**Kick-off: palm-size remote control robot**

Sales wants a pocket-money robot for children from three years up. It is to sit beside our larger toys and be bought on impulse. It is a small white infrared remote control figure with a dark face, glowing eyes, tunes, and a head and arms that a child can pose. It should drive forward, be steerable, and look as if it steps as it goes. Plan for 200,000 a year.

**Targets**
- With its arms down it fits a tray space 75 mm wide, 50 mm deep and 85 mm high. It weighs at most 55 g with cells.
- It runs on 4.5 V from cells sold in any shop, and takes no more than 0.4 W.
- It covers at least 0.1 m/s on a table or smooth floor, also while it plays a tune.
- It obeys our existing 38 kHz infrared remote from 5 m. The remote is not part of this job.
- The head turns at least 25 degrees each way. The arms stay where they are put with a 5 g toy on each hand.
- Children will push it along, hold it back and force its legs. None of that may break the drive. Carpet lint must not stop it.
- Toy safety to EN 71 and ASTM F963, including the 67 N pull on anything a child can grip. Cells are locked away to IEC 62115: a tool to open, and no loose fastener.

**Cost:** USD 3.50 at the factory gate, without remote and box.

**Means:** we are a toy maker with our own toolroom, plastics and rubber presses, stamping, zinc casting, printing, board assembly and packing lines. Suppliers within a day's drive turn, head, sinter, grind, wind springs, plate, extrude and sew, and the usual trade houses stock small motors, speakers, switches and fasteners.

## Design

**Cells decide the body**

Three 1.5 V alkaline cells give the 4.5 V. Three AAA cells weigh about 34 g and are 44.5 mm long. That leaves some 20 g for the rest and sets the width of the torso. Three LR44 cells weigh 3 × 1.95 = 5.9 g and make a row 16.2 mm long, so they lie across the back. The price is about 11 ohm in the supply, so every milliamp counts.

**Stepping without walking**

Walking legs have to carry and balance the robot. A leg 21.6 mm long that swings 15 degrees each way steps 11 mm, so 0.1 m/s takes nine steps a second. I use wheels, and hang a loose shell over each as a leg.

An eccentric on each end of the axle works in a closed slot in the shell's heel. Its throw of 1.3 mm, 14.9 mm below the hip, rocks the shell about 5 degrees each way. The two eccentrics stand opposite each other, so the legs alternate.

**One motor that still steers**

Two motors steer freely, but need a second motor, worm, gear train and bridge driver. At USD 3.50 I take one reversible motor.

The left wheel is fixed to the axle. The right wheel is on a loose sleeve. Going forward, a sprung dog with six face teeth carries the sleeve along. In reverse the dog's 18 degree ramps slip, a pawl holds the right wheel, and the robot backs round it. The child reverses to aim, then drives on.

**From 20,000 rpm to a table-top pace**

At 55 g the weight is 0.54 N. With tyres 13.4 mm across and rolling drag of a tenth of the weight, the axle needs 0.54 × 0.1 × 6.7 = 0.36 mN m. The legs take up to 0.3 by estimate. Reaching 0.2 m/s in 0.25 s adds 0.055 × 0.8 × 6.7 = 0.3. The total is about 1.0 mN m.

A 6 × 12 mm coreless motor gives 0.05 mN m at 45 mA. A single-start worm on a 28-tooth wheel, then 9 teeth on 22, gives 68 to 1. At 35 % efficiency the axle gets 1.2 mN m rated and 3.4 at stall. Spur gears alone would need several more stages. The worm also holds the axle when the current is off.

The motor stands upright between the gearbox halves, which squeeze its can. The gears have a room of their own, walled off from the floor roller, to keep lint out.

**A drive that a child may force**

A worm can't be driven backward, so a push on the wheels would load the teeth. The axle gear is therefore loose on the axle. A 2 N spring holds its grooves on six ridges of a hub, with 45 degree flanks at a mean radius of 2.6 mm. Without friction it slips at 2 × 2.6 = 5.2 mN m, and with friction at an estimated 6 to 12. That is above the motor's stall, so driving never trips it. A tooth sees at most 12 / 4.4 = 2.7 N.

**A seam through neck and shoulders**

Left and right torso halves would put a seam down the chest and trap only the neck. Front and back halves meet on the axes of both the neck and the shoulders, and trap all three journals without a fastener. The door and the torso's screws then face backward.

Behind each journal's wall lies a silicone O-ring, squeezed by a fifth, which holds the pose. A toy of 5 g, 21.8 mm from the shoulder axis, needs 1.1 mN m. The ring should give about 30, to be tested. Lugs under the neck meet ribs at 30 degrees and protect the leads.

**A face that works both ways**

The eyes' light must come out and the remote's signal must get in. Separate eye lenses and a receiver window mean three small parts. One smoked polycarbonate visor does both jobs, with two LEDs and the receiver on one board behind it. Its flange is trapped between the head shells.

**Plastics in pairs**

At 200,000 a year every plastic piece of our own is injection-moulded, the shells and arms with about 1 degree of draft, and the rubber tyres are compression-moulded.
- Shells and gearbox are ABS, mostly with walls of 1.1 to 1.3 mm. It takes a clean white finish and solvent cement.
- Arms and shoulder pegs are polycarbonate, which is stronger and can be cemented to ABS.
- In the drive, acetal runs on nylon. Worm, axle gear, dog carrier and ratchet wheel are acetal. Compound gear, clutch hub, dog and pawl are PA6.
- Gates sit where a stub of 0.5 mm touches nothing that moves.

The axle is 2 mm boron steel, 39.6 mm long. Turning its flange and thick middle from 4 mm bar would waste most of the bar, so it is cold-headed, then knurled, hardened and nickel plated. The cell contacts are stamped from 301 spring strip.

**Bought parts, plugs and leads**

Motor, 20 mm speaker, slide switch, O-rings, pins and screws are bought, and a supplier winds the two coil springs. The ten tapping screws are all 1.7 × 6, two of them with washer heads.

The cell, motor and speaker plugs have 4, 3 and 2 poles. The cells' plug is too wide for the other two sockets, so it can't end up in either by mistake. Five leads run through the neck, whose 8.6 mm bore passes their plug.

**Closing it, and opening it again**

The gearbox is built up in its left half, closed with two screws, and then takes wheels and cranks. Gearbox, board, head and shoulder pegs are laid into the torso back and plugged in, and the front closes over them with four screws. The legs follow, one screw each. The arms are then cemented to their pegs, so they can't be changed singly. Cells and door come last.

For new cells, one screw frees the door. A nylon washer round its waisted shank keeps it on the door, and a ribbon lifts the cells out.

**Check against the brief**

- Size: met. About 63 × 40 × 75 mm with the arms down, over hands, toes and door screw.
- Mass: met by estimate. My budget was 40 g; the parts add up to about 46 g.
- Cells: met, 3 × 1.5 = 4.5 V from LR44, a common retail size.
- Power: not shown yet. On the ramp with sound it draws about 108 mA (motor 60, as its own rotor must speed up too, speaker 40, eyes 8); the cells then give 3.3 V, so 0.36 W. If the motor stalled during a tune, about 144 mA at 2.9 V would be 0.42 W. The controller therefore reads the motor's current across 0.5 ohm in the bridge's return, and breaks off the tune above 75 mA. The motor takes at most 60 on the ramp and about 95 at such a stall, and worn cells don't raise either, so they can't pass for a stall. That leaves about 114 mA at 3.2 V, or 0.37 W. With 9 ohm in the supply instead of 11 it would be 0.41 W, so a stall is to be measured on new cells; above 0.4 W the controller must throttle the bridge.
- Speed: met by calculation. At most 0.2 m/s, at 20,000 rpm. With sound and worn cells (3.2 V), the winding takes 0.045 × 30 = 1.35 V; the 1.85 V left, of 3.15 at full speed, give about 0.12 m/s.
- Steering, stepping, eyes and tunes: met, but it turns only in reverse and only one way.
- Infrared at 5 m: to be tested.
- Head: met, 30 degrees each way. Arms with 5 g: met by estimate, friction to be tested.
- Forcing and lint: clutch and closed gear room provided, to be tested. At the ends of a leg's stroke a push has no lever on the axle, so the clutch can't slip; eccentric, yoke and hip post are to be calculated for it. Held back, the motor stalls first, with 0.106² × 30 = 0.34 W in its winding; the controller must cut it off before it overheats.
- Cell door: built for a tool and a captive screw; the standard's tests are to be done.
- EN 71 and ASTM F963 apart from the pull: tests still to be done.
- 67 N pull: missed on the arms and legs. Pulled sideways at the hand, the 4.8 × 4 mm upper arm, with its rounded edges, sees 67 × 14.4 / 12.1 = 80 MPa in bending, and the shoulder journal about 70. ABS yields near 45, which would limit the arm to about 38 N. Polycarbonate yields near 60, so bending alone limits it to about 50 N, and twist lowers that. Before release, arms and shoulder pegs must be made thicker, and the 1.2 mm torso wall round the pegs thicker too, as the same load ends there. Their sizes are to be worked out together: a thicker peg needs a larger O-ring and bore, and a thicker wall moves the ring toward the neck. A pull at 67 N on cemented arms must prove all three. The model still has the thin arms, pegs and torso wall. A leg pulled outward at axle height puts 67 × 14.9 / 13.8 = 72 MPa on its 5.2 mm ABS hip post, so that must be thicker too, or the foot needs a second hold. Other grips are to be tested.
- Cost: not costed, so USD 3.50 stays open until parts, moulding and assembly are priced. One motor, moulded gears, trapped joints and a common screw size serve it.

Other trade-offs:
- The centre of mass is about 6.5 mm ahead of the axle and 30.5 high, so the robot tips back at 12 degrees. A skid behind the wheels catches it.
- After reversing, the axle may turn up to 60 degrees before the dog takes the right wheel, so the robot veers for up to 7 mm.
- The 120 mAh cells last about two hours of driving at best, at some 54 mA without sound.
- The second gear stage keeps a contact ratio over 1 only until its shafts part by 0.18 mm, so the bearings must stay close. Play takes 0.05 at the gear pin and 0.07 at the axle; whether wear and moulding errors keep within the other 0.06 is to be tested.

design.py (build123d, millimetres) builds the pieces and their assembly, and ends with product, the parts list, where each made piece names the folder of its shop programs. Its other words: bodies: what moves as one, the first standing still; joins: how the copies of a body hold; joints: a tree, each at 0 in the pose drawn; holds_by: the pair that keeps a setting, or hand, or load; flexible: thin and springy; stops: copies that meet at the end of a range; loops: pins that close a linkage; couples: gears, screws, belts and cables; followers: pushed along until they touch; rolls: how it runs on the floor; springs: their two ends; cables: drawn only; order: each copy with the way it comes from, and how far; show: about six seconds of the product at work; along: threaded on before the wire is fixed; in_place: wound, tied or threaded where it sits; limbs: a latch, tab or flap that bends as part of its piece; yearly: how many are made in a year; spec: the ratings, loads, sizes and flows of such a product; turn: leaves its place by turning; drives: what moves each axis; tools: tool points with their payload. Part 1 of 3:

FILE: design.py
import functools
import math

from build123d import *


WALL = 1.2
RIB = 1
PLAY = 0.1
ON_STEEL, ON_PLASTIC = 0.1, 0.25  # running clearance of a moulded bore
GATE_STUB = 0.5  # the most that a gate leaves standing
TIGHT, CRUSH = 0.04, 0.08  # interference on a knurl, and where ribs or a split sleeve give way
LEAD_IN = 0.3
NECK_CORD, SHOULDER_CORD, RING_SET = 1.5, 1.2, 0.8  # soft O-rings, squeezed by a fifth, give neck and shoulders their friction
RAMP_H, RAMP_L = 0.4, 1.4  # leads the torso's wall in beside each ring
DRAFT = 1  # degrees
LEAN = math.tan(math.radians(DRAFT))
SIDES = (1, -1)  # the robot's left, then its right
UP = (Align.CENTER, Align.CENTER, Align.MIN)
DOWN = (Align.CENTER, Align.CENTER, Align.MAX)

# Screwed joints: a pilot boss stands in the socket of a counterbored well
SCREW_D, SCREW_L, SCREW_PITCH = 1.7, 6, 0.765
PILOT_D, PILOT_DEPTH, POST_D = 1.35, 7, 3.6
WELL_D, WELL_BORE, WELL_SOCKET, WELL_SEAT = 6, 4.1, 0.8, 1.8
WASHER_HEAD_D = 5

# Head
HEAD_W, HEAD_D = 41.6, 34.6
HEAD_MID, CROWN, CHIN = 59.5, 75, 47.6
HEAD_FULL = (2.55, 2.5, 2.9)  # how full its curves are: in plan, above and below its widest line (2 is an ellipse)
HEAD_WALL = 1.3
HEAD_SEAM = 60.3
GROOVE_Z, GROOVE_END, GROOVE_DEPTH = 57.4, -3.4, 0.5
EAR_H, EAR_D, EAR_ROOT, EAR_X = 7, 6, 19.5, 22.2
COLLAR_D, COLLAR_Z = 21, 46.8
COLLAR_NOTCH, COLLAR_NOTCH_AT = (2.4, 1.8, 1.1), -25  # on its left, in degrees from X
CROWN_RECESS = (3.4, 3, 0.4)
BROW = [(3, 67.2), (4.6, 69.2)]  # the notch, from its foot up
WINDOW = [(9.5, 69.2), (13.5, 68.2), (16.3, 65.3), (17.3, 60.3), (16.9, 56.3), (14.6, 53.6), (8, 51.6), (0, 51.1)]  # on round the visor
WINDOW_CORNER, WINDOW_EDGE = 0.8, 0.4
VISOR_SUNK, VISOR_BACK, VISOR_END = 0.9, 2.6, -7.8
VISOR_STOP_X, VISOR_STOP_Z = 3.5, (52, 69.5)  # ribs behind its rim, below and above
EYE_X, EYE_Z = 7.6, 60.8
EYE_BOARD_W, EYE_BOARD_H, EYE_BOARD_T, EYE_BOARD_Y = 25, 13, 1, -4.4
BOARD_PLAY = 0.3  # round a board in its slots
HEAD_SCREW = (12, 6.5)
NECK_D, NECK_BORE, NECK_FLANGE_D, NECK_FOOT, NECK_FLANGE_T = 11, 8.6, 14.4, 43.1, 1.1  # the five-pole plug passes the bore
NECK_LUG, NECK_STOP, NECK_STOP_T, NECK_TURN = (5.2, 9), 7.5, 1.6, 30  # the lugs' flanks meet ribs at NECK_STOP

# Torso: rows of height, half width, half depth and fullness; its back repeats its front
TORSO = [(1, 17.6, 16.6, 3.2), (10, 17.9, 16.2, 2.85), (19, 18.2, 15.6, 2.6), (27, 18.5, 14.9, 2.45),
         (33, 18.6, 14, 2.4), (38, 18, 13.1, 2.4), (43, 16.7, 11.9, 2.4), (48, 14.6, 10.4, 2.4)]
TORSO_TOP, TORSO_FOOT, TORSO_EDGE = 46.6, 3, 1.4
# The bevel round each leg: rows of height, its crease (x, y) and its outer edge (x, y)
BELLY = [(0, 7.7, 16.3, 13.1, 9.4), (13, 9.7, 14.8, 13.1, 9.8), (23.8, 10.4, 13.6, 13.1, 9.6)]
RIBCAGE = [BELLY[-1], (27, 13.8, 11.2, 16.1, 7.4), (30, 16.8, 8, 18.3, 4), (33, 19, 6, 19.8, 2)]
SCOOP = [(10.9, 50), (10.9, 40.6), (11.6, 39.5), (22, 35.6), (22, 50)]  # the sunk field round each shoulder
SCOOP_DEPTH, SCOOP_EDGE = 0.6, 2.4
ARCH_GAP, ARCH_KNEE, ARCH_Z = 0.2, 11, 14.3  # opening for gearbox and wheels
APRON_X = 8.2  # half the width of the back, behind the gearbox
SLOT_Y, SLOT_Z, SLOT_W, SLOT_H = -14.4, 28.8, 3.5, 1  # sound outlet; it flares from SLOT_Y outward
TORSO_SCREWS = [(14, 0, 32.5), (7.4, -7.5, 18.2)]
CLAW_X, CLAW_H = 4, 6  # ribs that take the gearbox's tongues

# Cell bay for three LR44 (IEC 60086: 11.6 x 5.4) and its door
CELL_D, CELL_H, CELLS = 11.6, 5.4, 3
BAY_Z, BAY_FLOOR, BAY_L, BAY_H, BAY_DRAFT = 28, 4.2, 19.5, 11.9, 0.6
LIP_X, LIP_GAP, LIP_GROOVE = 8.3, 6.4, 0.3  # lips hold each contact's edges, and keep the cells from flattening it
RIBBON_W, RIBBON_T, RIBBON_END = 5, 0.1, 5  # lifts the middle cell out
CELL_Y = BAY_FLOOR + RIBBON_T + CELL_D / 2
DOOR_Y, DOOR_T, DOOR_W, DOOR_FOOT, DOOR_TOP = 16.1, 1.6, 20.8, 21.5, 34
DOOR_SCREW_Z, DOOR_TONGUE, DOOR_END, DOOR_HOLE = 18.2, 8.2, 3, 2.2
DOOR_SWING = 14  # degrees, until it can be drawn off its hooks
HOOK_X, HOOK_W, HOOK_L = 4.5, 3, 1.1
PACK_W, PACK_FOOT, PACK_TOP = 23.2, 20.1, 36.5
DOOR_SCREW_D, DOOR_SCREW_L, WAIST_D, WAIST_L = 2, 6, 1.45, 4.1  # M2; it backs out of the nut while its waist slides through the keeper
KEEPER_D, KEEPER_BORE, KEEPER_T = 4, 1.5, 0.5  # the thread is driven through it once, and then stays behind it
NUT_AF, NUT_T, NUT_DEPTH, NUT_BOSS_D = 4, 1.6, 2.6, 6.4  # ISO 4032 M2, behind NUT_DEPTH of wall
CONTACT_T, CONTACT_L, CONTACT_W, CONTACT_GAP, CONTACT_R = 0.15, 11.8, 8, 0.5, 0.8
LEAF_W, LEAF_ROOT, LEAF_ANGLE, LEAF_TURN, LEAF_TIP = 3.2, 10.7, 19.5, 50, 0.8  # its crest lies on the cells' axis, inside the 3.8 flat that IEC 60086 assures
TAG_L, TAG_W, TAG_HOLE, TAG_R = 4.6, 3, 1, 0.8

# Main board, switch, plugs and speaker
BOARD_W, BOARD_L, BOARD_T, BOARD_CORNER = 22, 18, 0.8, 2
BOARD_Y, BOARD_Z = 1.5, 35.9
SWITCH_Y, SWITCH_L, SWITCH_W, SWITCH_H = 8.1, 8.6, 4.4, 4.5
SWITCH_LEVER, SWITCH_TRAVEL = (2, 4, 1.5), 2
SWITCH_PINS, SWITCH_PEGS = (-2, 0, 2), (-4.1, 4.1)
SWITCH_PIN_HOLE, SWITCH_PEG_HOLE = 0.9, 1.3
SOCKET_D, SOCKET_H, PLUG_TOP, PLUG_IN = 2.9, 4.25, 6.3, 3.4  # JST SH, 1 mm pitch
SOCKETS = {"cells": (7, -3.5, 90), "motor": (-6.5, 1.2, 0), "speaker": (-6.5, -4.2, 0)}  # x, y and turn under the board; each plug passes the motor's tower
POLES = {"cells": 4, "motor": 3, "speaker": 2}  # no two plugs are alike, and the cells' is too wide for the other two sockets
NECK_SOCKET_Y = -1.2  # its back; it lies on the board and opens forward
SPEAKER_Y, SPEAKER_Z = -11.2, 29
SPEAKER_D, SPEAKER_H, SPEAKER_RIM, SPEAKER_RIM_H, SPEAKER_TRAY, SPEAKER_FLOOR, SPEAKER_CUP, SPEAKER_VENT = 20, 4, 1.6, 0.5, 2, 14.6, 10, 1.6
WIRE_D = 0.5  # 32 AWG
SLACK_Z, SLACK_R = (23.7, 26.8), 1.8  # the leads' service loops hang between these heights
BUNDLE_D, BUNDLE_L, BUNDLE_Z = 1.4, 5, 47.5  # the five leads in the neck

# Arms; lengths along the shoulder axis count from the pad's rim
SHOULDER_X, SHOULDER_Z, SHOULDER_TILT = 17.7, 41.7, 17
SHOULDER_FACE = -1.9
ARM_POSE = {1: 13, -1: 26}  # upper arms behind the vertical
ARM_REACH = (-126, 95)  # from hanging, until they meet the head
PAD_D, PAD_MID_D, PAD_END_D, PAD_L = 12.6, 11.2, 7.2, 10.4
PAD_HOLLOW = 7.6
BOSS_D = 8
JOURNAL_D, PEG_FLANGE_D, PEG_BORE, PEG_SOCKET, STUB_W, STUB_END = 6, 8.4, 2, 3.3, 2, 9
ARM_IN, ARM_T, ARM_W, ARM_EDGE = 2.4, 4, 4.8, 0.7
UPPER_ARM, ELBOW_D, ELBOW_T, ELBOW_BEND = 12.2, 6.4, 5.1, 62
ELBOW_CAP_D, ELBOW_CAP_H = 6, 0.4  # on its inner side
ARM_GATE, ARM_GATE_W = 2.1, 2  # a flat on its root for the gate
WRIST, HAND_L, HAND_H, HAND_T, HAND_COVER, HAND_CORNER = 9.3, 7.8, 7.6, 5.6, 1.1, 1.3
THUMB_L, THUMB_H, THUMB_T = 4.2, 1, 3

# Leg fairings, hanging straight
HIP_Y, HIP_Z, HIP_SWING = 2.7, 21.6, 5.2
HIP_RECESS_D, HIP_FLOOR = 5.6, 20.6
HIP_ROOT_D, HIP_PIN_D, HIP_BOSS_X, HIP_FLOAT = 5.2, 3.5, 16, 0.15
SHIN_X = 18
SHIN = [(-19.4, 0, 0.04), (-17.4, 10, 0.1), (-14.7, 15.8, 0.2), (-10.3, 20.9, 0.38), (-3.5, 25.8, 0.52), (3, 27.8, 0.55), (11, 28.3, 0.55)]  # y, z and its fall outward
FLANK_Y = (-23, -7, 12)
FLANK = [(-1, 16.4, 22.8, 24.4), (15, 14.2, 21.9, 24.4), (31, 10.6, 19.2, 23.4)]  # height, and x at each of FLANK_Y
RIM = [(9.9, -24), (9.9, -18), (10.8, -15), (13.7, -11), (16.5, -5.5), (17.9, 1), (18.4, 12)]  # inner edge in plan
HEEL_Y, HEEL_Z, SOLE_RISE = 7.8, 1, 8
CALF = [(14.2, 12.6), (19, 9.6), (19, 27.6), (14.2, 23)]  # the back wall reaches in toward the torso
HEEL = [(14.6, -1), (19, -1), (19, 3.2), (14.6, 3)]  # and, under the crank, toward the wheel
PANEL = [(-5.9, 0), (12, 0), (12, 16.8), (-2.8, 16.8)]
PANEL_H, FAIRING_EDGE, RIM_EDGE = 0.9, 0.6, 0.3
YOKE_X, YOKE_FLOOR, YOKE_WALL = 18.5, 21, 1.1  # a closed slot in the heel for the crank's eccentric

# Drive, 68 to 1
WORM_MODULE, MODULE, PRESSURE, BACKLASH = 0.3, 0.4, 20, 0.06
WORM_WHEEL_TEETH, PINION_TEETH, AXLE_GEAR_TEETH, SHIFT = 28, 9, 22, 0.3
WORM_WHEEL_W, WORM_WHEEL_D = 1.8, WORM_MODULE * WORM_WHEEL_TEETH
WORM_D, WORM_L, WORM_TOP = 3.6, 5.2, 14.1
MOTOR_Y, MOTOR_Z, MOTOR_D, MOTOR_L, MOTOR_SHAFT, MOTOR_OUT, MOTOR_NOSE = -2.4, 14.9, 6, 12, 0.8, 4, 2.2
AXLE_Y, AXLE_Z = 8, 6.7  # well behind the centre of mass
CENTRES = MODULE * (PINION_TEETH + AXLE_GEAR_TEETH) / 2  # the teeth keep a contact ratio over 1 until their shafts part by 0.18
IDLER_Y = MOTOR_Y + (WORM_WHEEL_D + WORM_D) / 2
IDLER_Z = AXLE_Z + math.sqrt(CENTRES**2 - (AXLE_Y - IDLER_Y) ** 2)
GEAR_PIN_D, GEAR_PIN_L, GEAR_PIN_END, GEAR_PIN_GRIP, PIN_BOSS_D = 1.2, 14, 9.6, 0.03, 3.2  # ISO 2338, shut in between two blind seats
PIN_NOSE_D, PIN_NOSE_L = 2.4, 0.8  # the left boss ends in a cone, clear of the axle gear's teeth as the axle floats
ROLLER_PIN_D, ROLLER_PIN_L = 1, 6  # ISO 2338
AXLE_D, AXLE_L, AXLE_AF, AXLE_POINT = 2, 39.6, 1.4, 0.2
SEAT_D, SEAT_X = 2.5, (-1.3, 7.2)  # the axle's thick middle: dog carrier and clutch hub stop on its ends
FLANGE_D, FLANGE_X = 4, (1.3, 2)
AXLE_GEAR_X, AXLE_GEAR_W = 4.8, 2.3
# Overload clutch: a 2 N spring holds the axle gear's grooves on the hub's ridges, which centre it and let go at 6 to 12 mN m
CLUTCH_D, CLUTCH_HUB_D, CLUTCH_HUB_L = 6.6, 3.8, 1.75
RIDGES, RIDGE_R, RIDGE_H, RIDGE_LAND = 6, (2.1, 3.1), 0.5, 0.3
CLUTCH_SPRING_D, CLUTCH_SPRING_WIRE, CLUTCH_SPRING_FREE, CLUTCH_SPRING_L = 3.6, 0.3, 5.1, AXLE_GEAR_X - FLANGE_X[1]
# One-way dog for the right wheel; its keys outreach the free spring, so that it stays on them in an open gearbox
CARRIER_D, CARRIER_T, CARRIER_HUB_D, KEY_R, KEY_W, END_PLAY = 6, 0.9, 3.6, 2.3, 1.2, 0.4
SPRING_D, SPRING_WIRE, SPRING_FREE, SPRING_L = 5.3, 0.2, 3.9, 3.1
DOG_D, DOG_T, DOG_TEETH, DOG_TOOTH_H, DOG_RAMP, DOG_LAG = 7.2, 1.6, 6, 0.4, 18, 2
SPRING_X = SEAT_X[0] - CARRIER_T
DOG_X = SPRING_X - SPRING_L
RATCHET_X = DOG_X - DOG_T - DOG_TOOTH_H
RATCHET_D, RATCHET_ROOT_D, RATCHET_T, RATCHET_TEETH = 8.4, 7.2, 1.6, 12
RATCHET_HOOK, RATCHET_LAND = 2, 5  # degrees of turn: each tooth overhangs its root, so the load draws the pawl in
PAWL_AT, PAWL_LEAN, PAWL_LAG = 215, 15, 5  # degrees: its tip on the wheel, its blade off the tangent, and the next tooth behind it
PAWL_L, PAWL_T, PAWL_W, PAWL_FOOT, PAWL_POST = 7, 0.5, 1.5, 4.2, 2.4
PAWL_FLEX, PAWL_STRUT = 3, 0.9  # it bends at its root only, so that it bears 25 N when the robot is pushed backward
SLEEVE_D, SLEEVE_AF = 4.6, 3.8
WHEEL_X, WHEEL_W, WHEEL_D, WHEEL_SEAT_D, TYRE_W = 10.5, 3.5, 11.8, 10.8, 1.8
TYRE_D, TYRE_STRETCH = 2 * AXLE_Z, 0.4
CRANK_X, CRANK_HUB_D, CRANK_HUB_L, CRANK_THROW, ECCENTRIC_D, ECCENTRIC_L = 14.1, 4.6, 3.9, 1.3, 5.4, 2.6
CRANK_POSE = {1: 165, -1: -15}
SLEEVE_END = CRANK_X - GATE_STUB  # inside the right wheel, so that the stub of its gate stays off the crank

# Gearbox, with the two tabs and the roller under the belly
BOX_X, BOX_FRONT, BOX_BACK, BOX_TOP, BOX_WALL = 10.3, 13, 14.2, 14.9, 1.1
BOX = [(-BOX_FRONT, 2.7), (-4, 2.7), (0, 0.5), (BOX_BACK - 1, 0.5), (BOX_BACK, 2), (BOX_BACK, BOX_TOP), (-BOX_FRONT, BOX_TOP)]
BOX_CORNERS = (3.3, 5)  # in front and behind
BOX_SCREWS = [(-9.7, 11.6, 135, 2.7), (-2.8, 5.7, 218, 3.4)]  # y, z, and the way and length of its web
DOWEL, DOWEL_D, DOWEL_L = (9.7, 13), 1, 1.2  # lines up the halves at the axle
SKID_Y, SKID_Z, SKID_T = (12.5, 17), 0.4, 1.5  # a rounded runner behind the wheels
TONGUE_Z, TONGUE_L = 8.5, 0.9
TAB_X, TAB_Z, TAB_T = 2.9, 0.6, 2
ROLLER_Y, ROLLER_D, ROLLER_W = -9.8, 6, 2.2
ROLLER_SLOT = ROLLER_W + 2 * GATE_STUB  # behind the belly; the roller goes in either way round


def across(x):
    """A plane square to X; sketches on it are drawn in y and z."""
    return Plane.YZ.offset(x)


def facing(y):
    """A plane square to Y that looks forward; sketches on it are drawn in x and z."""
    return Plane.XZ.offset(-y)


def along_x(x, y, z, way=1, turn=0):
    """The place of a round piece whose axis runs across the robot."""
    return Plane((x, y, z), (0, 1, 0), (way, 0, 0)).location * Rot(0, 0, way * turn)


def shoulder(side):
    """Z runs out along the shoulder axis, X hangs down."""
    c, s = math.cos(math.radians(SHOULDER_TILT)), math.sin(math.radians(SHOULDER_TILT))
    return Plane((side * SHOULDER_X, 0, SHOULDER_Z), (side * s, 0, -c), (side * c, 0, s))


def polar(r, angle):
    return r * math.cos(math.radians(angle)), r * math.sin(math.radians(angle))


def both(shape):
    """A left-hand shape and its right-hand twin."""
    return [shape, shape.mirror(Plane.YZ)]


def taper(d, start, end):
    """A drafted round on Z: d across at start, wider toward end."""
    plane = Plane((0, 0, start), z_dir=(0, 0, end - start))
    return Solid.make_cone(d / 2, d / 2 + 0.6 * LEAN * abs(end - start), abs(end - start), plane)


def lead_in(d, z, way, size=LEAD_IN):
    """The chamfer at the mouth z of a bore on Z that runs on that way."""
    return Solid.make_cone(d / 2 + size, d / 2 - 0.05, size + 0.05, Plane((0, 0, z), z_dir=(0, 0, way)))


def crush_bore(d, crush=CRUSH):
    """A bore with three flats that crush on a shaft."""
    with BuildSketch() as bore:
        Circle((d + TIGHT) / 2)
        RegularPolygon((d - crush) / 2, 3, major_radius=False, mode=Mode.INTERSECT)
    return bore.sketch


def double_d(d, flats):
    with BuildSketch() as shape:
        Circle(d / 2)
        Rectangle(flats, d + 1, mode=Mode.INTERSECT)
    return shape.sketch


# ---- Screwed joints: each has its origin where the two shells meet, and Z toward the screw's head

HEAD_JOINTS = [Location((s * HEAD_SCREW[0], HEAD_SCREW[1], HEAD_SEAM), (180, 0, 0)) for s in SIDES]
TORSO_JOINTS = [Location((s * x, y, z), (-90, 0, 0)) for x, y, z in TORSO_SCREWS for s in SIDES]
BOX_JOINTS = [along_x(0, y, z) for y, z, *web in BOX_SCREWS]


def posts(joints, length):
    return [at * taper(POST_D, WELL_SOCKET, -length) for at in joints]


def pilots(joints, depth=PILOT_DEPTH):
    with BuildPart() as pilot:
        with Locations((0, 0, WELL_SOCKET)):
            Cone(PILOT_D / 2 - 0.6 * LEAN * depth, PILOT_D / 2, depth, align=DOWN)
            Cone(PILOT_D / 2, SCREW_D / 2, 0.3, align=DOWN)
    return [at * pilot.part for at in joints]


def wells(joints, length):
    return [at * taper(WELL_D, 0, length) for at in joints]


def counterbores(joints):
    return [at * taper(WELL_BORE, WELL_SEAT, 30) for at in joints]


def well_holes(joints):
    with BuildPart() as hole:
        Cone(POST_D / 2 + 2 * PLAY, POST_D / 2 + PLAY, WELL_SOCKET, align=UP)
        Cylinder(SCREW_D / 2 + PLAY, WELL_SEAT + 1, align=UP)
    return [at * hole.part for at in joints]


# ---- Skins


def rounded(angle, full):
    """A point of the unit superellipse."""
    c, s = polar(1, angle)
    size = (abs(c) ** full + abs(s) ** full) ** (1 / full)
    return c / size, s / size


def oval(z, a, b, full):
    points = [(a * u, b * v, z) for u, v in (rounded(90 + 15 * k, full) for k in range(24))]
    return Wire([Edge.make_spline(points, periodic=True, parameters=list(range(25)))])


def closed(curve, *corners):
    """A curve, closed by straight lines through the corners."""
    points = [curve @ 1, *corners, curve @ 0]
    return Wire([curve, *(Edge.make_line(p, q) for p, q in zip(points, points[1:]))])


@functools.cache
def head_body(sunk=0.0):
    """The head's skin, or a smaller body that far inside it."""
    rows = []
    for angle in range(-81, 82, 9):
        size, rise = rounded(angle, HEAD_FULL[1 if angle > 0 else 2])
        high = (CROWN - HEAD_MID if angle > 0 else HEAD_MID - CHIN) - 0.85 * sunk
        rows.append(oval(HEAD_MID + high * rise, (HEAD_W / 2 - sunk) * size, (HEAD_D / 2 - sunk) * size, HEAD_FULL[0]))
    return Solid.make_loft(rows)


def window_outline(y, grow):
    wide, high = 1 + grow / WINDOW[3][0], 1 + 2 * grow / (WINDOW[0][1] - WINDOW[-1][1])
    foot, top = (Vector(x - grow, y, z + grow) for x, z in BROW)
    bow = [top, *(Vector(x * wide, y, HEAD_SEAM + (z - HEAD_SEAM) * high) for x, z in WINDOW)]
    other = lambda p: Vector(-p.X, p.Y, p.Z)
    outline = Face(closed(Edge.make_spline([*bow, *map(other, bow[-2::-1])]), other(foot), foot))
    return outline.fillet_2d(WINDOW_CORNER, outline.vertices()).outer_wire()


@functools.cache
def window(grow=0.0):
    """The visor's opening, which widens toward the back."""
    return Solid.make_loft([window_outline(-24, grow - 0.2), window_outline(-2, grow + 0.18)], ruled=True)


@functools.cache
def helmet():
    """The head's skin with the window cut, and its edge rounded."""
    with BuildPart() as part:
        add(head_body())
        add(window(), mode=Mode.SUBTRACT)
        skin = part.faces().sort_by(SortBy.AREA)[-1]
        fillet([e for e in skin.edges() if e.center().Y < VISOR_END], WINDOW_EDGE)
    return part.part


@functools.cache
def barrel(sunk=0.0, edge=TORSO_EDGE):
    """The front half of the torso before it is carved, or a smaller body that far inside it."""
    with BuildPart() as part:
        add(Solid.make_loft([oval(z, a - sunk, b - sunk, full) for z, a, b, full in TORSO]))
        split(bisect_by=Plane.XZ)
        split(bisect_by=Plane((0, 0, TORSO_TOP - sunk), z_dir=(0, LEAN, -1)))
        top = part.faces().sort_by(Axis.Z)[-1]
        fillet([e for e in top.edges() if e.geom_type != GeomType.LINE], edge - 0.7 * sunk)
    return part.part


def leg_room(rows, sunk, ruled):
    """What is carved from the torso's left side for the leg."""
    wires = []
    for z, x0, y0, x1, y1 in rows:
        z += 0.5 * sunk
        crease, edge = Vector(x0 - 1.15 * sunk, -y0 + 0.4 * sunk, z), Vector(x1 - 1.05 * sunk, -y1 + 0.5 * sunk, z)
        front = edge + (crease - edge) * ((20 + edge.Y) / (edge.Y - crease.Y))
        back = Vector(edge.X + 1.5 * LEAN * (2 - edge.Y), 2, z)
        wires.append(Wire.make_polygon([front, edge, back, (30, 2, z), (30, -20, z)]))
    return Solid.make_loft(wires, ruled)


@functools.cache
def torso_body(sunk=0.0):
    """The front half of the torso's skin, or a smaller body that far inside it."""
    with BuildPart() as flat:  # the face that the shoulder boss turns on
        with BuildSketch(facing(1)):
            with Locations(Location((SHOULDER_X, SHOULDER_Z), SHOULDER_TILT)):
                with Locations((SHOULDER_FACE - sunk, -BOSS_D / 2 - 0.2 - sunk)):
                    Rectangle(10, 20, align=Align.MIN)
        extrude(amount=20, taper=-DRAFT)
    with BuildPart() as part:
        add(barrel(sunk))
        add(both(leg_room(BELLY, sunk, True)), mode=Mode.SUBTRACT)
        add(both(leg_room(RIBCAGE, sunk, False)), mode=Mode.SUBTRACT)
        add(both(flat.part), mode=Mode.SUBTRACT)
    return part.part


@functools.cache
def fittings_room():
    """Where the front half's posts and ribs may stand: inside its wall, and on across the seam."""
    with BuildPart() as room:
        add(torso_body(0.75 * WALL))
        Box(60, 10, 60, align=(Align.CENTER, Align.MIN, Align.MIN))
    return room.part


def scoop(sunk=0.0):
    with BuildPart() as part:
        with BuildSketch(facing(1)):
            Polygon(*[(x - sunk, z - sunk) for x, z in SCOOP], align=None)
        extrude(amount=20, dir=(0, -1, 0), taper=-DRAFT)
        add(barrel(SCOOP_DEPTH + sunk, SCOOP_EDGE), mode=Mode.SUBTRACT)
    return part.part


def arch(reach):
    """The opening in the front half for the wheels, and for a gearbox that reaches so far from the seam."""
    y = reach + ARCH_GAP
    with BuildPart() as part:
        with BuildSketch(across(0)):
            Polygon((-y, -40), (y, -40), (y, ARCH_Z + 2 * y * LEAN), (-BOX_FRONT - ARCH_GAP, ARCH_Z), (-y, ARCH_KNEE), align=None)
        extrude(amount=60, both=True)
    return part.part


def shin_outline(x, sunk):
    points = []
    for k, (y, z, fall) in enumerate(SHIN):
        a, b = SHIN[max(k - 1, 0)], SHIN[min(k + 1, len(SHIN) - 1)]
        inward = Vector(0, b[1] - a[1], a[0] - b[0]).normalized()
        points.append(Vector(x, y, z) + inward * (fall * (x - SHIN_X) + sunk * math.hypot(1, fall)))
    steps = [math.dist(a[:2], b[:2]) for a, b in zip(SHIN, SHIN[1:])]
    curve = Edge.make_spline(points, parameters=[sum(steps[:k]) for k in range(len(SHIN))])
    return closed(curve, Vector(x, 14, -3), Vector(x, points[0].Y, -3))


@functools.cache
def flank(sunk):
    wires = []
    for z, *xs in FLANK:
        points = [Vector(x - sunk * slant, y, z) for x, y, slant in zip(xs, FLANK_Y, (1.15, 1.04, 1))]
        wires.append(closed(Edge.make_spline(points, parameters=list(FLANK_Y)), Vector(0, FLANK_Y[-1], z), Vector(0, FLANK_Y[0], z)))
    return Solid.make_loft(wires)


@functools.cache
def fairing_body(sunk=0.0):
    """The left fairing's skin, or a smaller body that far inside it, before its rim and sole are trimmed."""
    with BuildPart() as part:
        add(Solid.make_loft([shin_outline(8, sunk), shin_outline(26, sunk)], ruled=True))
        add(flank(sunk), mode=Mode.INTERSECT)
        split(bisect_by=Plane((SHIN_X, HEEL_Y - sunk, 0), z_dir=(-LEAN, -1, 0)))
    return part.part


@functools.cache
def inboard():
    """All that lies inboard of the left fairing's rim."""
    with BuildPart() as part:
        with BuildSketch(Plane.XY.offset(-40)):
            with BuildLine():
                Spline(*RIM)
                Polyline(RIM[-1], (RIM[-1][0], 60), (-40, 60), (-40, -60), (RIM[0][0], -60), RIM[0])
            make_face()
        extrude(amount=110, dir=(0, 0, 1))
        with BuildSketch(facing(HEEL_Y - WALL - 0.3)):
            Polygon(*CALF, align=None)
            Polygon(*HEEL, align=None)
        extrude(amount=-60, mode=Mode.SUBTRACT)
    return part.part


SOLE = Plane((SHIN_X, HEEL_Y, HEEL_Z), z_dir=(LEAN, math.tan(math.radians(SOLE_RISE)), 1))


# ---- Head


def ears(grow=0.0):
    with BuildPart() as ear:
        with BuildSketch(across(EAR_ROOT - 20 * grow)):
            with Locations((0, HEAD_MID)):
                Ellipse(EAR_D / 2 + grow, EAR_H / 2 + grow)
        extrude(amount=EAR_X - EAR_ROOT + 20 * grow)
        fillet(ear.faces().sort_by(Axis.X)[-1].edges(), 0.7)
    return both(ear.part)


def face_rib(x, wide, z, way):
    """A rib from z toward the roof (way 1) or the floor. The visor's rim stops on its front; the longer ones are slotted for the eye board."""
    front, back = VISOR_END + 1.5 * PLAY, EYE_BOARD_Y + BOARD_PLAY / 2 + WALL
    with BuildPart() as rib:
        with BuildSketch(Plane.XY.offset(z)):
            with Locations((x, (front + back) / 2)):
                Rectangle(wide, back - front)
        extrude(amount=way * 9, taper=-0.6 * DRAFT)
        chamfer(rib.faces().sort_by(Axis.Z)[0 if way > 0 else -1].edges().sort_by(Axis.Y)[0], 2 * LEAD_IN)
    return both(rib.part)


def eye_board_room():
    with BuildPart() as room:
        with Locations((0, EYE_BOARD_Y - EYE_BOARD_T / 2, EYE_Z)):
            Box(EYE_BOARD_W + BOARD_PLAY, EYE_BOARD_T + BOARD_PLAY, EYE_BOARD_H + BOARD_PLAY)
    return room.part


def make_upper_head_shell():
    with BuildPart() as inside:
        add(posts(HEAD_JOINTS, 16))
        add([*face_rib(EYE_X + 2, RIB, EYE_Z + EYE_BOARD_H / 2 - 1.5, 1), *face_rib(VISOR_STOP_X, RIB, VISOR_STOP_Z[1], 1)])
        add(head_body(HEAD_WALL / 2), mode=Mode.INTERSECT)
    with BuildPart() as shell:
        add(helmet())
        add(head_body(HEAD_WALL), mode=Mode.SUBTRACT)
        split(bisect_by=Plane.XY.offset(HEAD_SEAM))
        add(ears(PLAY), mode=Mode.SUBTRACT)
        add(inside.part)
        add([*pilots(HEAD_JOINTS), eye_board_room()], mode=Mode.SUBTRACT)
        with Locations((0, 0, CROWN - CROWN_RECESS[2])):
            Box(*CROWN_RECESS[:2], 1, align=UP, mode=Mode.SUBTRACT)
    return shell.part


def groove_zone():
    return Solid.make_box(120, 60, 30).moved(Pos(-60, GROOVE_END - 60, GROOVE_Z))


def make_lower_head_shell():
    with BuildPart() as groove:
        add(groove_zone())
        add(head_body(GROOVE_DEPTH), mode=Mode.SUBTRACT)
    with BuildPart() as inside:
        add(wells(HEAD_JOINTS, 14))
        add([*face_rib(EYE_BOARD_W / 2, 2.4, EYE_Z - EYE_BOARD_H / 2 + 2, -1), *face_rib(VISOR_STOP_X, RIB, VISOR_STOP_Z[0], -1)])
        add(head_body(HEAD_WALL / 2), mode=Mode.INTERSECT)
    with BuildPart() as flange:  # with a stop lug in front and behind
        with BuildSketch(Plane.XZ):
            top, reach = NECK_FOOT + NECK_FLANGE_T, NECK_LUG[1] + 1
            Polygon((0, NECK_FOOT), (reach, NECK_FOOT + 0.1), (reach, top - 0.08), (NECK_D / 2, top), (0, top), align=None)
        revolve(axis=Axis.Z)
        with BuildSketch(Plane.XY.offset(NECK_FOOT)):
            Circle(NECK_FLANGE_D / 2)
            c, s = polar(1, NECK_TURN)
            flank = [((NECK_STOP - y * s) / c, y) for y in NECK_LUG]
            side = [*[(x, -y) for x, y in flank[::-1]], *flank]
            Polygon(*side, *[(-x, -y) for x, y in side], align=None)
        extrude(amount=NECK_FLANGE_T, mode=Mode.INTERSECT)
    with BuildPart() as shell:
        add(helmet())
        split(bisect_by=Plane.XY.offset(HEAD_SEAM), keep=Keep.BOTTOM)
        add(groove.part, mode=Mode.SUBTRACT)
        add(ears())
        with BuildSketch(Plane.XZ):  # collar, and under it the neck
            Polygon((0, NECK_FOOT + 0.5), (NECK_D / 2, NECK_FOOT + 0.5), (NECK_D / 2, TORSO_TOP), (COLLAR_D / 2, COLLAR_Z),
                    (COLLAR_D / 2 + 0.1, CHIN + 3), (0, CHIN + 3), align=None)
        revolve(axis=Axis.Z)
        add(flange.part)
        add(head_body(HEAD_WALL), mode=Mode.SUBTRACT)
        add(inside.part)
        add([*counterbores(HEAD_JOINTS), eye_board_room(), taper(NECK_BORE, NECK_FOOT - 1, CHIN + 4)], mode=Mode.SUBTRACT)
        add(well_holes(HEAD_JOINTS), mode=Mode.SUBTRACT)
        with Locations(Location((*polar(COLLAR_D / 2, COLLAR_NOTCH_AT), COLLAR_Z - 2 * PLAY), COLLAR_NOTCH_AT)):
            Box(*COLLAR_NOTCH[:2], COLLAR_NOTCH[2] + 2 * PLAY, align=UP, mode=Mode.SUBTRACT)
    return shell.part


def make_visor():
    with BuildPart() as visor:
        add(head_body(VISOR_SUNK))
        add(window(-PLAY), mode=Mode.INTERSECT)
        add(head_body(HEAD_WALL + PLAY))  # its flange lies behind the shells
        split(bisect_by=facing(VISOR_END))
        add(head_body(VISOR_BACK), mode=Mode.SUBTRACT)
    return visor.part


def make_eye_board():
    with BuildPart() as board:
        Box(EYE_BOARD_W, EYE_BOARD_H, EYE_BOARD_T, align=UP)
    return board.part


# ---- Torso


def board_outline(grow=0.0):
    x, y = BOARD_W / 2 + grow, BOARD_L / 2 + grow
    return [(-x, -y), (x, -y), (x, y - BOARD_CORNER), (x - BOARD_CORNER, y), (BOARD_CORNER - x, y), (-x, y - BOARD_CORNER)]


def board_room():
    with BuildPart() as room:
        with BuildSketch(Plane((0, BOARD_Y, BOARD_Z - PLAY))):
            Polygon(*board_outline(BOARD_PLAY / 2), align=None)
        extrude(amount=BOARD_T + 2 * PLAY)
    return room.part


def ribs(y, way, *boxes):
    """Ribs (x, z, wide, high) on both sides that run from their tips at y to the front (way -1) or back wall."""
    with BuildPart() as part:
        for x, z, wide, high in boxes:
            with BuildSketch(facing(y)):
                with Locations((x, z), (-x, z)):
                    Rectangle(wide, high)
            extrude(amount=-way * (18 - way * y), taper=-0.6 * DRAFT)
    return part.part


def ring_seat(d, cord):
    """The bore for a journal through a wall that stands on z = 0. Its edge and the seam are ramped toward the O-ring under it."""
    bore = d + ON_PLASTIC
    with BuildPart() as seat:
        Cylinder(bore / 2, 5 * WALL)
        add(lead_in(bore, -PLAY, 1, RAMP_H + PLAY))
        with BuildSketch(Plane.YZ):
            Polygon((-RAMP_L, -0.05), (RAMP_L, -0.05), (0, RAMP_H), align=None)
        extrude(amount=d / 2 + cord, both=True)
    return seat.part


@functools.cache
def torso_shell():
    with BuildPart() as room:
        add(torso_body(WALL))
        add(both(scoop(WALL)), mode=Mode.SUBTRACT)
    with BuildPart() as shell:
        add(torso_body())
        add(both(scoop()), mode=Mode.SUBTRACT)
        add(room.part, mode=Mode.SUBTRACT)
        split(bisect_by=Plane((0, -BOX_FRONT, TORSO_FOOT), z_dir=(0, LEAN, 1)))
        add(Pos(0, 0, TORSO_TOP - WALL) * ring_seat(NECK_D, NECK_CORD), mode=Mode.SUBTRACT)
        add([shoulder(s).offset(SHOULDER_FACE - WALL) * ring_seat(JOURNAL_D, SHOULDER_CORD) for s in SIDES], mode=Mode.SUBTRACT)
    return shell.part


def torso_half(reach):
    """What front and back have in common, drawn as the front; the gearbox reaches so far into it."""
    with BuildPart() as inside:  # ceilings over the wheels, claws for the gearbox, and the neck's stops
        add(ribs(0, -1, (BOX_X + 3.3, ARCH_Z + 0.5, 6, 1.5)))
        add(ribs(-reach - PLAY / 2, -1, (CLAW_X, TONGUE_Z, RIB, CLAW_H)))
        add(ribs(-2, -1, (NECK_STOP + NECK_STOP_T / 2 + 0.05, NECK_FOOT + 1.5, NECK_STOP_T, 3)))
        add(torso_body(0.75 * WALL), mode=Mode.INTERSECT)
    with BuildPart() as half:
        add(torso_shell())
        add(inside.part)
        add(arch(reach), mode=Mode.SUBTRACT)
        with Locations((0, -reach, TONGUE_Z)):
            Box(2 * CLAW_X + 3, 2 * (TONGUE_L + PLAY), WALL + PLAY, mode=Mode.SUBTRACT)
    return half.part


def make_torso_front():
    x, _, z = TORSO_SCREWS[0]
    with BuildPart() as inside:
        add(posts(TORSO_JOINTS, 16))
        add(ribs(-1, -1, (x + 2.5, z, 3, RIB)))
        add(ribs(BOARD_Y - BOARD_L / 2 + 1.6, -1, (BOARD_W / 2, BOARD_Z + BOARD_T / 2, 2.4, BOARD_T + 2 * RIB)))
        with BuildSketch(facing(SPEAKER_Y + 1.4)):  # ring seat of the speaker
            with Locations((0, SPEAKER_Z)):
                Circle(SPEAKER_D / 2 + RIB + 0.3)
        extrude(amount=8, taper=-DRAFT)
        seat = Location((0, SPEAKER_Y, SPEAKER_Z), (-90, 0, 0))
        add([seat * taper(SPEAKER_D + ON_PLASTIC, 0, 1.5), seat * taper(SPEAKER_D - 1.6, -8, 1)], mode=Mode.SUBTRACT)
        add(fittings_room(), mode=Mode.INTERSECT)
    with BuildPart() as front:
        add(torso_half(BOX_FRONT))
        add(inside.part)
        add([*pilots(TORSO_JOINTS, PILOT_DEPTH - 1), board_room()], mode=Mode.SUBTRACT)
        with BuildSketch(facing(SPEAKER_Y)):
            with Locations((0, SLOT_Z)):
                SlotOverall(SLOT_W, SLOT_H)
        extrude(amount=6, mode=Mode.SUBTRACT)
        for y, flare in ((SLOT_Y + PLAY, -2 * PLAY), (SLOT_Y - RIB, 2 * RIB)):
            with BuildSketch(facing(y)):
                with Locations((0, SLOT_Z)):
                    SlotOverall(SLOT_W + flare, SLOT_H + flare)
        loft(mode=Mode.SUBTRACT)
    return front.part


def bay(grow=0.0):
    with BuildPart() as part:
        with BuildSketch(facing(BAY_FLOOR - grow)):
            with Locations((0, BAY_Z)):
                if grow:
                    RectangleRounded(BAY_L + 2.4 * grow, BAY_H + 2.2 * grow, 1.5 * grow)
                else:
                    RectangleRounded(2 * LIP_X, BAY_H, 0.5)
                    Rectangle(BAY_L, LIP_GAP)
                    with GridLocations(BAY_L - LIP_GROOVE, 1, 2, 1):
                        Rectangle(LIP_GROOVE, CONTACT_W + 1.5 * PLAY)
        extrude(amount=BAY_FLOOR - DOOR_Y - 2 * WALL, taper=-BAY_DRAFT)
    return part.part


def hook_slots():
    """Ways for the door's hooks, open to the inside of the torso."""
    with BuildPart() as slots:
        with BuildSketch(facing(DOOR_Y + 1.5 * PLAY)):
            with Locations(*[(s * HOOK_X, DOOR_TOP + HOOK_L + 0.2) for s in SIDES]):
                Rectangle(HOOK_W + 2 * PLAY, 3, align=(Align.CENTER, Align.MAX))
        extrude(amount=DOOR_Y - BAY_FLOOR + RIB + 1, taper=-0.6 * DRAFT)
        add(bay(), mode=Mode.SUBTRACT)
    return slots.part


def door_outline(grow=0.0):
    """About the door's screw, with Y toward its hooks."""
    foot, top = DOOR_FOOT - DOOR_SCREW_Z, DOOR_TOP - DOOR_SCREW_Z
    with BuildSketch() as outline:
        with Locations((0, (foot + top) / 2)):
            RectangleRounded(DOOR_W + 2 * grow, top - foot + 2 * grow, 0.6 + grow)
        with Locations((0, (top - DOOR_END) / 2)):
            RectangleRounded(DOOR_TONGUE + 2 * grow, top + DOOR_END + 2 * grow, 2.5 + grow)
        fillet(outline.vertices().sort_by_distance((0, foot, 0))[:2], 1.2 - grow)
    return outline.sketch


def door_recess():
    """The door lies sunk in a frame all round; under it is a pocket for the screw's keeper."""
    with BuildPart() as recess:
        extrude(door_outline(PLAY), amount=2 * DOOR_T, dir=(0, 0, 1), taper=-DRAFT)
        Cylinder(KEEPER_D / 2 + 2 * PLAY, KEEPER_T + PLAY, align=DOWN)
        Cylinder(DOOR_SCREW_D / 2 + 2 * PLAY, NUT_DEPTH, align=DOWN)
    return DOOR * recess.part


def make_torso_back():
    x, _, z = TORSO_SCREWS[0]
    with BuildPart() as inside:
        add(wells(TORSO_JOINTS, 26))
        add([ribs(0, 1, (x + 3, z, 3, 3.6)), ribs(BAY_FLOOR, 1, (x - 3, z, 1.4, 3))])
        add(bay(RIB))
        add(ribs(BOARD_Y + BOARD_L / 2 - BOARD_CORNER - 1.6, 1, (BOARD_W / 2, BOARD_Z - 0.3, 2.4, 4.4)))
        add(ribs(0, 1, *[(BELLY[-1][3] - 1.6, HIP_Z + up, 2.8, RIB) for up in (-2.8, 1.8)]))  # tie the hip posts to well and bay
        add(DOOR * taper(NUT_BOSS_D, -NUT_DEPTH - NUT_T, 1))
        add(fittings_room().mirror(Plane.XZ), mode=Mode.INTERSECT)
    with BuildPart() as pack:  # the raised frame of the door
        with BuildSketch(facing(DOOR_Y + DOOR_T)):
            with Locations((0, (PACK_FOOT + PACK_TOP) / 2)):
                RectangleRounded(PACK_W, PACK_TOP - PACK_FOOT, 1.5)
            with Locations((0, DOOR_SCREW_Z - DOOR_END - WALL - PLAY)):
                RectangleRounded(DOOR_TONGUE + 2 * (WALL + PLAY), 12, 3.8, align=(Align.CENTER, Align.MIN))
        extrude(amount=8, taper=-DRAFT)
        add(torso_body(WALL / 2).mirror(Plane.XZ), mode=Mode.SUBTRACT)
    with BuildPart() as hip:
        with BuildSketch(Plane.XZ):
            root, step, end = BELLY[-1][3] - WALL / 2, HIP_FLOOR - WALL - HIP_FLOAT, HIP_FLOOR + HIP_FLOAT
            Polygon((0, root), (HIP_ROOT_D / 2, root), (HIP_ROOT_D / 2 - 0.08, step), (HIP_PIN_D / 2 + 0.03, step),
                    (HIP_PIN_D / 2, end - 0.3), (HIP_PIN_D / 2 - 0.25, end), (0, end), align=None)
        revolve(axis=Axis.Z)
        add(pilots([Pos(0, 0, end - WELL_SOCKET)]), mode=Mode.SUBTRACT)
    with BuildPart() as back:
        add(torso_half(BOX_BACK).mirror(Plane.XZ))
        add(inside.part)
        add(pack.part)
        add([along_x(0, HIP_Y, HIP_Z, s) * hip.part for s in SIDES])
        add([bay(), *counterbores(TORSO_JOINTS), board_room()], mode=Mode.SUBTRACT)
        add([hook_slots(), *well_holes(TORSO_JOINTS)], mode=Mode.SUBTRACT)
        add(door_recess(), mode=Mode.SUBTRACT)
        add(both(Solid.make_box(5, 5, ARCH_KNEE).moved(Pos(APRON_X, BOX_FRONT, 0))), mode=Mode.SUBTRACT)
        with BuildSketch(facing(BAY_FLOOR)):  # windows for the contacts' tags
            with Locations(*[(s * (BAY_L - RIB) / 2, BAY_Z) for s in SIDES]):
                Rectangle(RIB, TAG_W + PLAY)
        extrude(amount=2, mode=Mode.SUBTRACT)
        with BuildSketch(Plane(DOOR).offset(-NUT_DEPTH)):  # the nut goes in from the inside
            RegularPolygon((NUT_AF - TIGHT) / 2, 6, major_radius=False)
        extrude(amount=-NUT_T - PLAY, mode=Mode.SUBTRACT)
        with BuildSketch(facing(SWITCH_Y)):
            with Locations((0, BOARD_Z + BOARD_T + SWITCH_W / 2)):
                RectangleRounded(SWITCH_LEVER[0] + SWITCH_TRAVEL + 1, SWITCH_LEVER[2] + 1, 0.5)
        extrude(amount=-7, mode=Mode.SUBTRACT)
    return back.part


def make_cell_door():  # its origin is on the screw, and Y points to its hooks
    with BuildPart() as door:
        extrude(Pos(0, 0, DOOR_T) * door_outline(-DOOR_T * LEAN), amount=DOOR_T, dir=(0, 0, -1), taper=-DRAFT)
        Cylinder(DOOR_HOLE / 2, DOOR_T, align=UP, mode=Mode.SUBTRACT)
        with Locations(*[(s * HOOK_X, DOOR_TOP - DOOR_SCREW_Z, 0) for s in SIDES]):
            Box(HOOK_W, 2 * HOOK_L, RIB, align=DOWN)
        chamfer(door.edges().group_by(Axis.Y)[-1].filter_by(Axis.X).group_by(Axis.Z)[-1], 0.25)
    return door.part


LEAF_R = CONTACT_R + CONTACT_T / 2
LEAF_RAMP = (LEAF_ROOT - CELL_Y + BAY_FLOOR - 2 * polar(LEAF_R, LEAF_ANGLE)[1]) / polar(1, LEAF_ANGLE)[0]  # from its root's bend to its crest's
LEAF_L = LEAF_R * math.radians(LEAF_ANGLE + LEAF_TURN) + LEAF_RAMP + LEAF_TIP
TAG_ROOT = RIB - 0.25  # where the tag's fold begins
TAG_END = TAG_L - TAG_ROOT - (TAG_R + CONTACT_T / 2) * math.pi / 2  # what stands beyond the fold

def make_cell_contact(folded=True):  # X runs from the bay's floor to the door; the solder tag is folded over once it is through
    slot_end, straight = LEAF_ROOT - LEAF_L - CONTACT_GAP, TAG_ROOT if folded else TAG_L
    with BuildPart() as contact:
        with BuildSketch():
            with Locations((CONTACT_L / 2, 0)):
                RectangleRounded(CONTACT_L, CONTACT_W, 0.5)
            Rectangle(straight, TAG_W, align=(Align.MAX, Align.CENTER))
            if not folded:
                with Locations((TAG_HOLE - TAG_L, 0)):
                    Circle(TAG_HOLE / 2, mode=Mode.SUBTRACT)
            with Locations((slot_end, 0)):
                Rectangle(LEAF_ROOT - slot_end, LEAF_W + 2 * CONTACT_GAP, align=(Align.MIN, Align.CENTER), mode=Mode.SUBTRACT)
        extrude(amount=CONTACT_T)
        with BuildSketch(Plane.XZ):  # the leaf that presses on the cell
            with BuildLine():
                bend = CenterArc((LEAF_ROOT, CONTACT_R + CONTACT_T), LEAF_R, -90, -LEAF_ANGLE)
                ramp = PolarLine(bend @ 1, LEAF_RAMP, 180 - LEAF_ANGLE)
                crest = JernArc(ramp @ 1, ramp % 1, LEAF_R, LEAF_TURN)
                PolarLine(crest @ 1, LEAF_TIP, 180 - LEAF_ANGLE + LEAF_TURN)
            trace(line_width=CONTACT_T)
        extrude(amount=LEAF_W / 2, both=True)
        if folded:
            with BuildSketch(Plane.XZ):
                with BuildLine():
                    fold = CenterArc((-TAG_ROOT, -TAG_R), TAG_R + CONTACT_T / 2, 90, 90)
                    PolarLine(fold @ 1, TAG_END, -90)
                trace(line_width=CONTACT_T)
            extrude(amount=TAG_W / 2, both=True)
            with Locations(Location((-TAG_ROOT - TAG_R, 0, TAG_HOLE - TAG_R - TAG_END), (0, 90, 0))):
                Cylinder(TAG_HOLE / 2, 3 * CONTACT_T, mode=Mode.SUBTRACT)
    return contact.part


def make_main_board():
    with BuildPart() as board:
        with BuildSketch():
            Polygon(*board_outline(), align=None)
            for xs, d in ((SWITCH_PINS, SWITCH_PIN_HOLE), (SWITCH_PEGS, SWITCH_PEG_HOLE)):
                with Locations(*[(x, SWITCH_Y - BOARD_Y) for x in xs]):
                    Circle(d / 2, mode=Mode.SUBTRACT)
        extrude(amount=BOARD_T)
    return board.part


# ---- Arms


def make_shoulder_pad():
    with BuildPart() as pad:
        with BuildSketch(Plane.XZ) as section:
            with BuildLine():
                ThreePointArc((PAD_D / 2, 0), (PAD_MID_D / 2, 0.55 * PAD_L), (PAD_END_D / 2, PAD_L))
                Polyline((PAD_END_D / 2, PAD_L), (0, PAD_L), (0, ARM_IN + ARM_T), (ARM_W / 2 - 0.3, ARM_IN + ARM_T), (ARM_W / 2 - 0.2, PAD_HOLLOW), (3.8, PAD_HOLLOW))
                RadiusArc((3.8, PAD_HOLLOW), (PAD_D / 2 - WALL, 0), 28)
                Line((PAD_D / 2 - WALL, 0), (PAD_D / 2, 0))
            make_face()
            fillet([section.vertices().sort_by(Axis.X)[-1], section.vertices().group_by(Axis.Y)[-1].sort_by(Axis.X)[-1]], 0.45)
        revolve(axis=Axis.Z)
        with Locations((PAD_D / 2, 0, ARM_IN - 2 * PLAY)):  # window for the arm
            Box(PAD_D - ARM_W, ARM_W + 2 * PLAY, ARM_T + 2 * PLAY, align=UP, mode=Mode.SUBTRACT)
        Box(STUB_W, STUB_W, STUB_END + 0.2, align=UP, mode=Mode.SUBTRACT)
    return pad.part


def make_shoulder_peg():
    face, inner, top = SHOULDER_FACE + 0.01, SHOULDER_FACE - WALL - RING_SET * SHOULDER_CORD, ARM_IN + PEG_SOCKET
    with BuildPart() as peg:
        with BuildSketch(Plane.XZ) as section:
            Polygon((0, top), (0, ARM_IN - WALL), (PEG_BORE / 2 - 0.1, ARM_IN - WALL), (PEG_BORE / 2, inner - WALL), (PEG_FLANGE_D / 2, inner - WALL + 0.05),
                    (PEG_FLANGE_D / 2, inner - 0.02), (JOURNAL_D / 2, inner), (JOURNAL_D / 2, face), (BOSS_D / 2, face + 0.03),
                    (BOSS_D / 2 - PLAY, top), align=None)
            fillet(section.vertices().sort_by(Axis.X)[-4:], 0.3)
        revolve(axis=Axis.Z)
        with BuildSketch(Plane.XY.offset(ARM_IN)):  # inside the pad, the boss wraps the arm's root on three sides
            with Locations((BOSS_D / 2, 0)):
                SlotCenterToCenter(BOSS_D, ARM_W)
            Rectangle(ARM_GATE + GATE_STUB, ARM_GATE_W + 2 * PLAY, align=(Align.MAX, Align.CENTER))  # room for the stub of the arm's gate
        extrude(amount=PEG_SOCKET, taper=-0.6 * DRAFT, mode=Mode.SUBTRACT)
        with Locations((0, 0, ARM_IN - 0.5)):  # a square stub leads arm and pad on
            Box(STUB_W - 1.5 * PLAY, STUB_W - 1.5 * PLAY, STUB_END - ARM_IN + 0.5, align=UP)
        chamfer(peg.edges().group_by(Axis.Z)[-1], LEAD_IN)
    return peg.part


ELBOW = Location((UPPER_ARM, 0, 0), -ELBOW_BEND)
HAND = ELBOW * Pos(WRIST + HAND_L / 2, 0, 0)


def arm_block(outline, high, edge):
    with BuildPart() as block:
        extrude(outline, amount=high, dir=(0, 0, 1), taper=DRAFT)
        fillet(block.faces().sort_by(Axis.Z)[-1].edges(), edge)
    return block.part


@functools.cache
def make_left_arm():
    with BuildSketch() as upper:
        with Locations((UPPER_ARM / 2, 0)):
            SlotCenterToCenter(UPPER_ARM, ARM_W)
    with BuildSketch() as elbow:
        Circle(ELBOW_D / 2)
    with BuildSketch() as fore:
        with Locations(((WRIST + 1) / 2, 0)):
            RectangleRounded(WRIST + 1, ARM_W, ARM_EDGE + 0.2)
    with BuildSketch() as hand:
        RectangleRounded(HAND_L, HAND_H, HAND_CORNER + 0.2)
    with BuildSketch() as thumb:
        with Locations(((THUMB_L - HAND_L) / 2 + 0.8, -HAND_H / 2)):
            RectangleRounded(THUMB_L, 2 * THUMB_H, 0.5)
    with BuildPart() as arm:
        add(arm_block(upper.sketch, ARM_T, ARM_EDGE))
        add(ELBOW * arm_block(elbow.sketch, ELBOW_T, ARM_EDGE))
        add(ELBOW * arm_block(fore.sketch, ARM_T, ARM_EDGE))
        with Locations(ELBOW):
            Cone(ELBOW_CAP_D / 2 - ELBOW_CAP_H / 2, ELBOW_CAP_D / 2, ELBOW_CAP_H, align=DOWN)
        add(HAND * arm_block(hand.sketch, HAND_T, HAND_CORNER))
        add(HAND * arm_block(thumb.sketch, THUMB_T, 0.3))
        with BuildSketch():  # the hand is hollow under its cover
            with Locations(HAND):
                RectangleRounded(HAND_L - 2 * WALL, HAND_H - 2 * WALL, 0.5)
        extrude(amount=HAND_T - WALL, taper=DRAFT, mode=Mode.SUBTRACT)
        Box(STUB_W, STUB_W, ARM_T, align=UP, mode=Mode.SUBTRACT)
        split(bisect_by=Plane((-ARM_GATE, 0, 0), z_dir=(1, 0, -LEAN)))
    return arm.part


def make_right_arm():
    with BuildPart() as arm:
        add(make_left_arm())
        mirror(about=Plane.XZ, mode=Mode.REPLACE)
    return arm.part


def make_hand_cover():
    with BuildPart() as cover:
        with BuildSketch():
            RectangleRounded(HAND_L, HAND_H, HAND_CORNER + 0.2)
        extrude(amount=-HAND_COVER, taper=3 * DRAFT)
        fillet(cover.faces().sort_by(Axis.Z)[0].edges(), 0.5)
        with BuildSketch():  # spigot
            RectangleRounded(HAND_L - 2 * WALL - 2 * PLAY, HAND_H - 2 * WALL - 2 * PLAY, 0.5)
        extrude(amount=0.8, taper=3 * DRAFT)
    return cover.part


# ---- Legs


def hip_recess():
    return along_x(0, HIP_Y, HIP_Z) * taper(HIP_RECESS_D, HIP_FLOOR, 30)


def yoke(grow, start, end):
    """A round-ended slot about the axle, so much larger than the eccentric's way; it widens from x = start to end."""
    with BuildPart() as part:
        with BuildSketch(across(start)):
            with Locations((AXLE_Y, AXLE_Z)):
                SlotCenterToCenter(2 * (CRANK_THROW + PLAY), ECCENTRIC_D + 2 * (PLAY + grow), rotation=90)
        extrude(amount=abs(end - start), dir=(end - start, 0, 0), taper=-0.6 * DRAFT)
    return part.part


@functools.cache
def make_left_fairing():
    hip = along_x(0, HIP_Y, HIP_Z)
    with BuildPart() as panel:  # raised over the wheel
        with BuildSketch(across(SHIN_X)) as outline:
            Polygon(*PANEL, align=None)
            fillet(outline.vertices(), 1.2)
        extrude(amount=9, taper=3 * DRAFT)
        add(flank(-PANEL_H), mode=Mode.INTERSECT)
        split(bisect_by=Plane((SHIN_X, HEEL_Y - FAIRING_EDGE - 0.2, 0), z_dir=(-LEAN, -1, 0)))
    with BuildPart() as inside:  # hip bearing, and the yoke's front
        add(hip * taper(HIP_RECESS_D + 2 * RIB, HIP_BOSS_X, 26))
        with BuildSketch(across(HIP_BOSS_X)):  # ties the bearing to the back wall
            with Locations((HEEL_Y - WALL - 0.5, HIP_Z)):
                Rectangle(2.2, HIP_ROOT_D - 0.4)
        extrude(amount=8, taper=-0.6 * DRAFT)
        with BuildSketch(across(HIP_FLOOR - WALL)):
            with Locations((HIP_Y, HIP_Z - 2.4)):
                Rectangle(8, 8, align=Align.MIN)
        extrude(amount=7, taper=-DRAFT)
        add(yoke(YOKE_WALL, YOKE_X, 26))
        with BuildSketch(across(HEEL[0][0] + 0.2)):  # rib of the heel
            with Locations((HEEL_Y - WALL - 0.5, HEEL[-1][1] - 0.9)):
                Rectangle(2, 1.3)
        extrude(amount=10, taper=-0.6 * DRAFT)
        add(fairing_body(WALL / 2), mode=Mode.INTERSECT)
    with BuildPart() as blister:  # the yoke's back stands out of the heel
        add(yoke(YOKE_WALL, YOKE_FLOOR + WALL, YOKE_X))
        fillet(blister.faces().sort_by(Axis.X)[-1].edges(), FAIRING_EDGE)
        split(bisect_by=facing(HEEL_Y - WALL / 2), keep=Keep.BOTTOM)
    with BuildPart() as fairing:
        add(fairing_body())
        fillet(fairing.edges().filter_by(lambda e: e.center().X > SHIN_X and e.center().Z > 5).sort_by(Axis.Y)[0], FAIRING_EDGE)
        heel = fairing.faces().filter_by(GeomType.PLANE).sort_by(Axis.Y)[-1]
        fillet([e for e in heel.edges() if e.geom_type != GeomType.LINE and e.center().X > RIM[0][0] and e.center().Z > 2], FAIRING_EDGE - 0.1)
        add(panel.part)
        add(fairing_body(WALL), mode=Mode.SUBTRACT)
        add(inboard(), mode=Mode.SUBTRACT)
        split(bisect_by=SOLE)
        fillet(fairing.edges().filter_by(lambda e: e.center().X < SHIN_X).sort_by(SortBy.LENGTH)[-1], RIM_EDGE)
        add([inside.part, blister.part])
        add(yoke(0, YOKE_FLOOR, CRANK_X), mode=Mode.SUBTRACT)
        add([hip_recess(), hip * taper(HIP_ROOT_D + PLAY, HIP_FLOOR - WALL, HIP_BOSS_X - 1)], mode=Mode.SUBTRACT)
        with Locations(hip * Pos(0, 0, HIP_FLOOR)):
            Cylinder((HIP_PIN_D + ON_PLASTIC) / 2, 4 * WALL, mode=Mode.SUBTRACT)
    return fairing.part


def make_right_fairing():
    with BuildPart() as fairing:
        add(make_left_fairing())
        mirror(about=Plane.YZ, mode=Mode.REPLACE)
    return fairing.part


def crank_pin(side):
    y, z = polar(CRANK_THROW, CRANK_POSE[side])
    return AXLE_Y + y, AXLE_Z + z


def leg_swing(side):
    """The fairing's angle that puts its yoke on the eccentric."""
    y, z = crank_pin(side)
    return math.degrees(math.atan2(z - HIP_Z, y - HIP_Y) + math.acos((AXLE_Y - HIP_Y) / math.hypot(y - HIP_Y, z - HIP_Z)))




PAWL_TIP = Location((*polar(RATCHET_ROOT_D / 2 + PLAY, PAWL_AT), 0), PAWL_AT + 90 + PAWL_LEAN)
PAWL_SEAT = Pos(-PAWL_L - PAWL_FOOT / 2, 0, 0)  # its post, from its tip
PAWL = along_x(WALL - BOX_X, AXLE_Y, AXLE_Z) * PAWL_TIP * PAWL_SEAT
HOOD_R, HOOD_X = WORM_WHEEL_D / 2 + 2 * WORM_MODULE, WORM_WHEEL_W / 2 + 0.3  # room for the worm wheel


def box_outline():
    with BuildSketch() as outline:
        Polygon(*BOX, align=None)
        for corner, radius in zip((-BOX_FRONT, BOX_BACK), BOX_CORNERS):
            fillet(outline.vertices().sort_by_distance((corner, BOX_TOP, 0))[0], radius)
    return outline.sketch
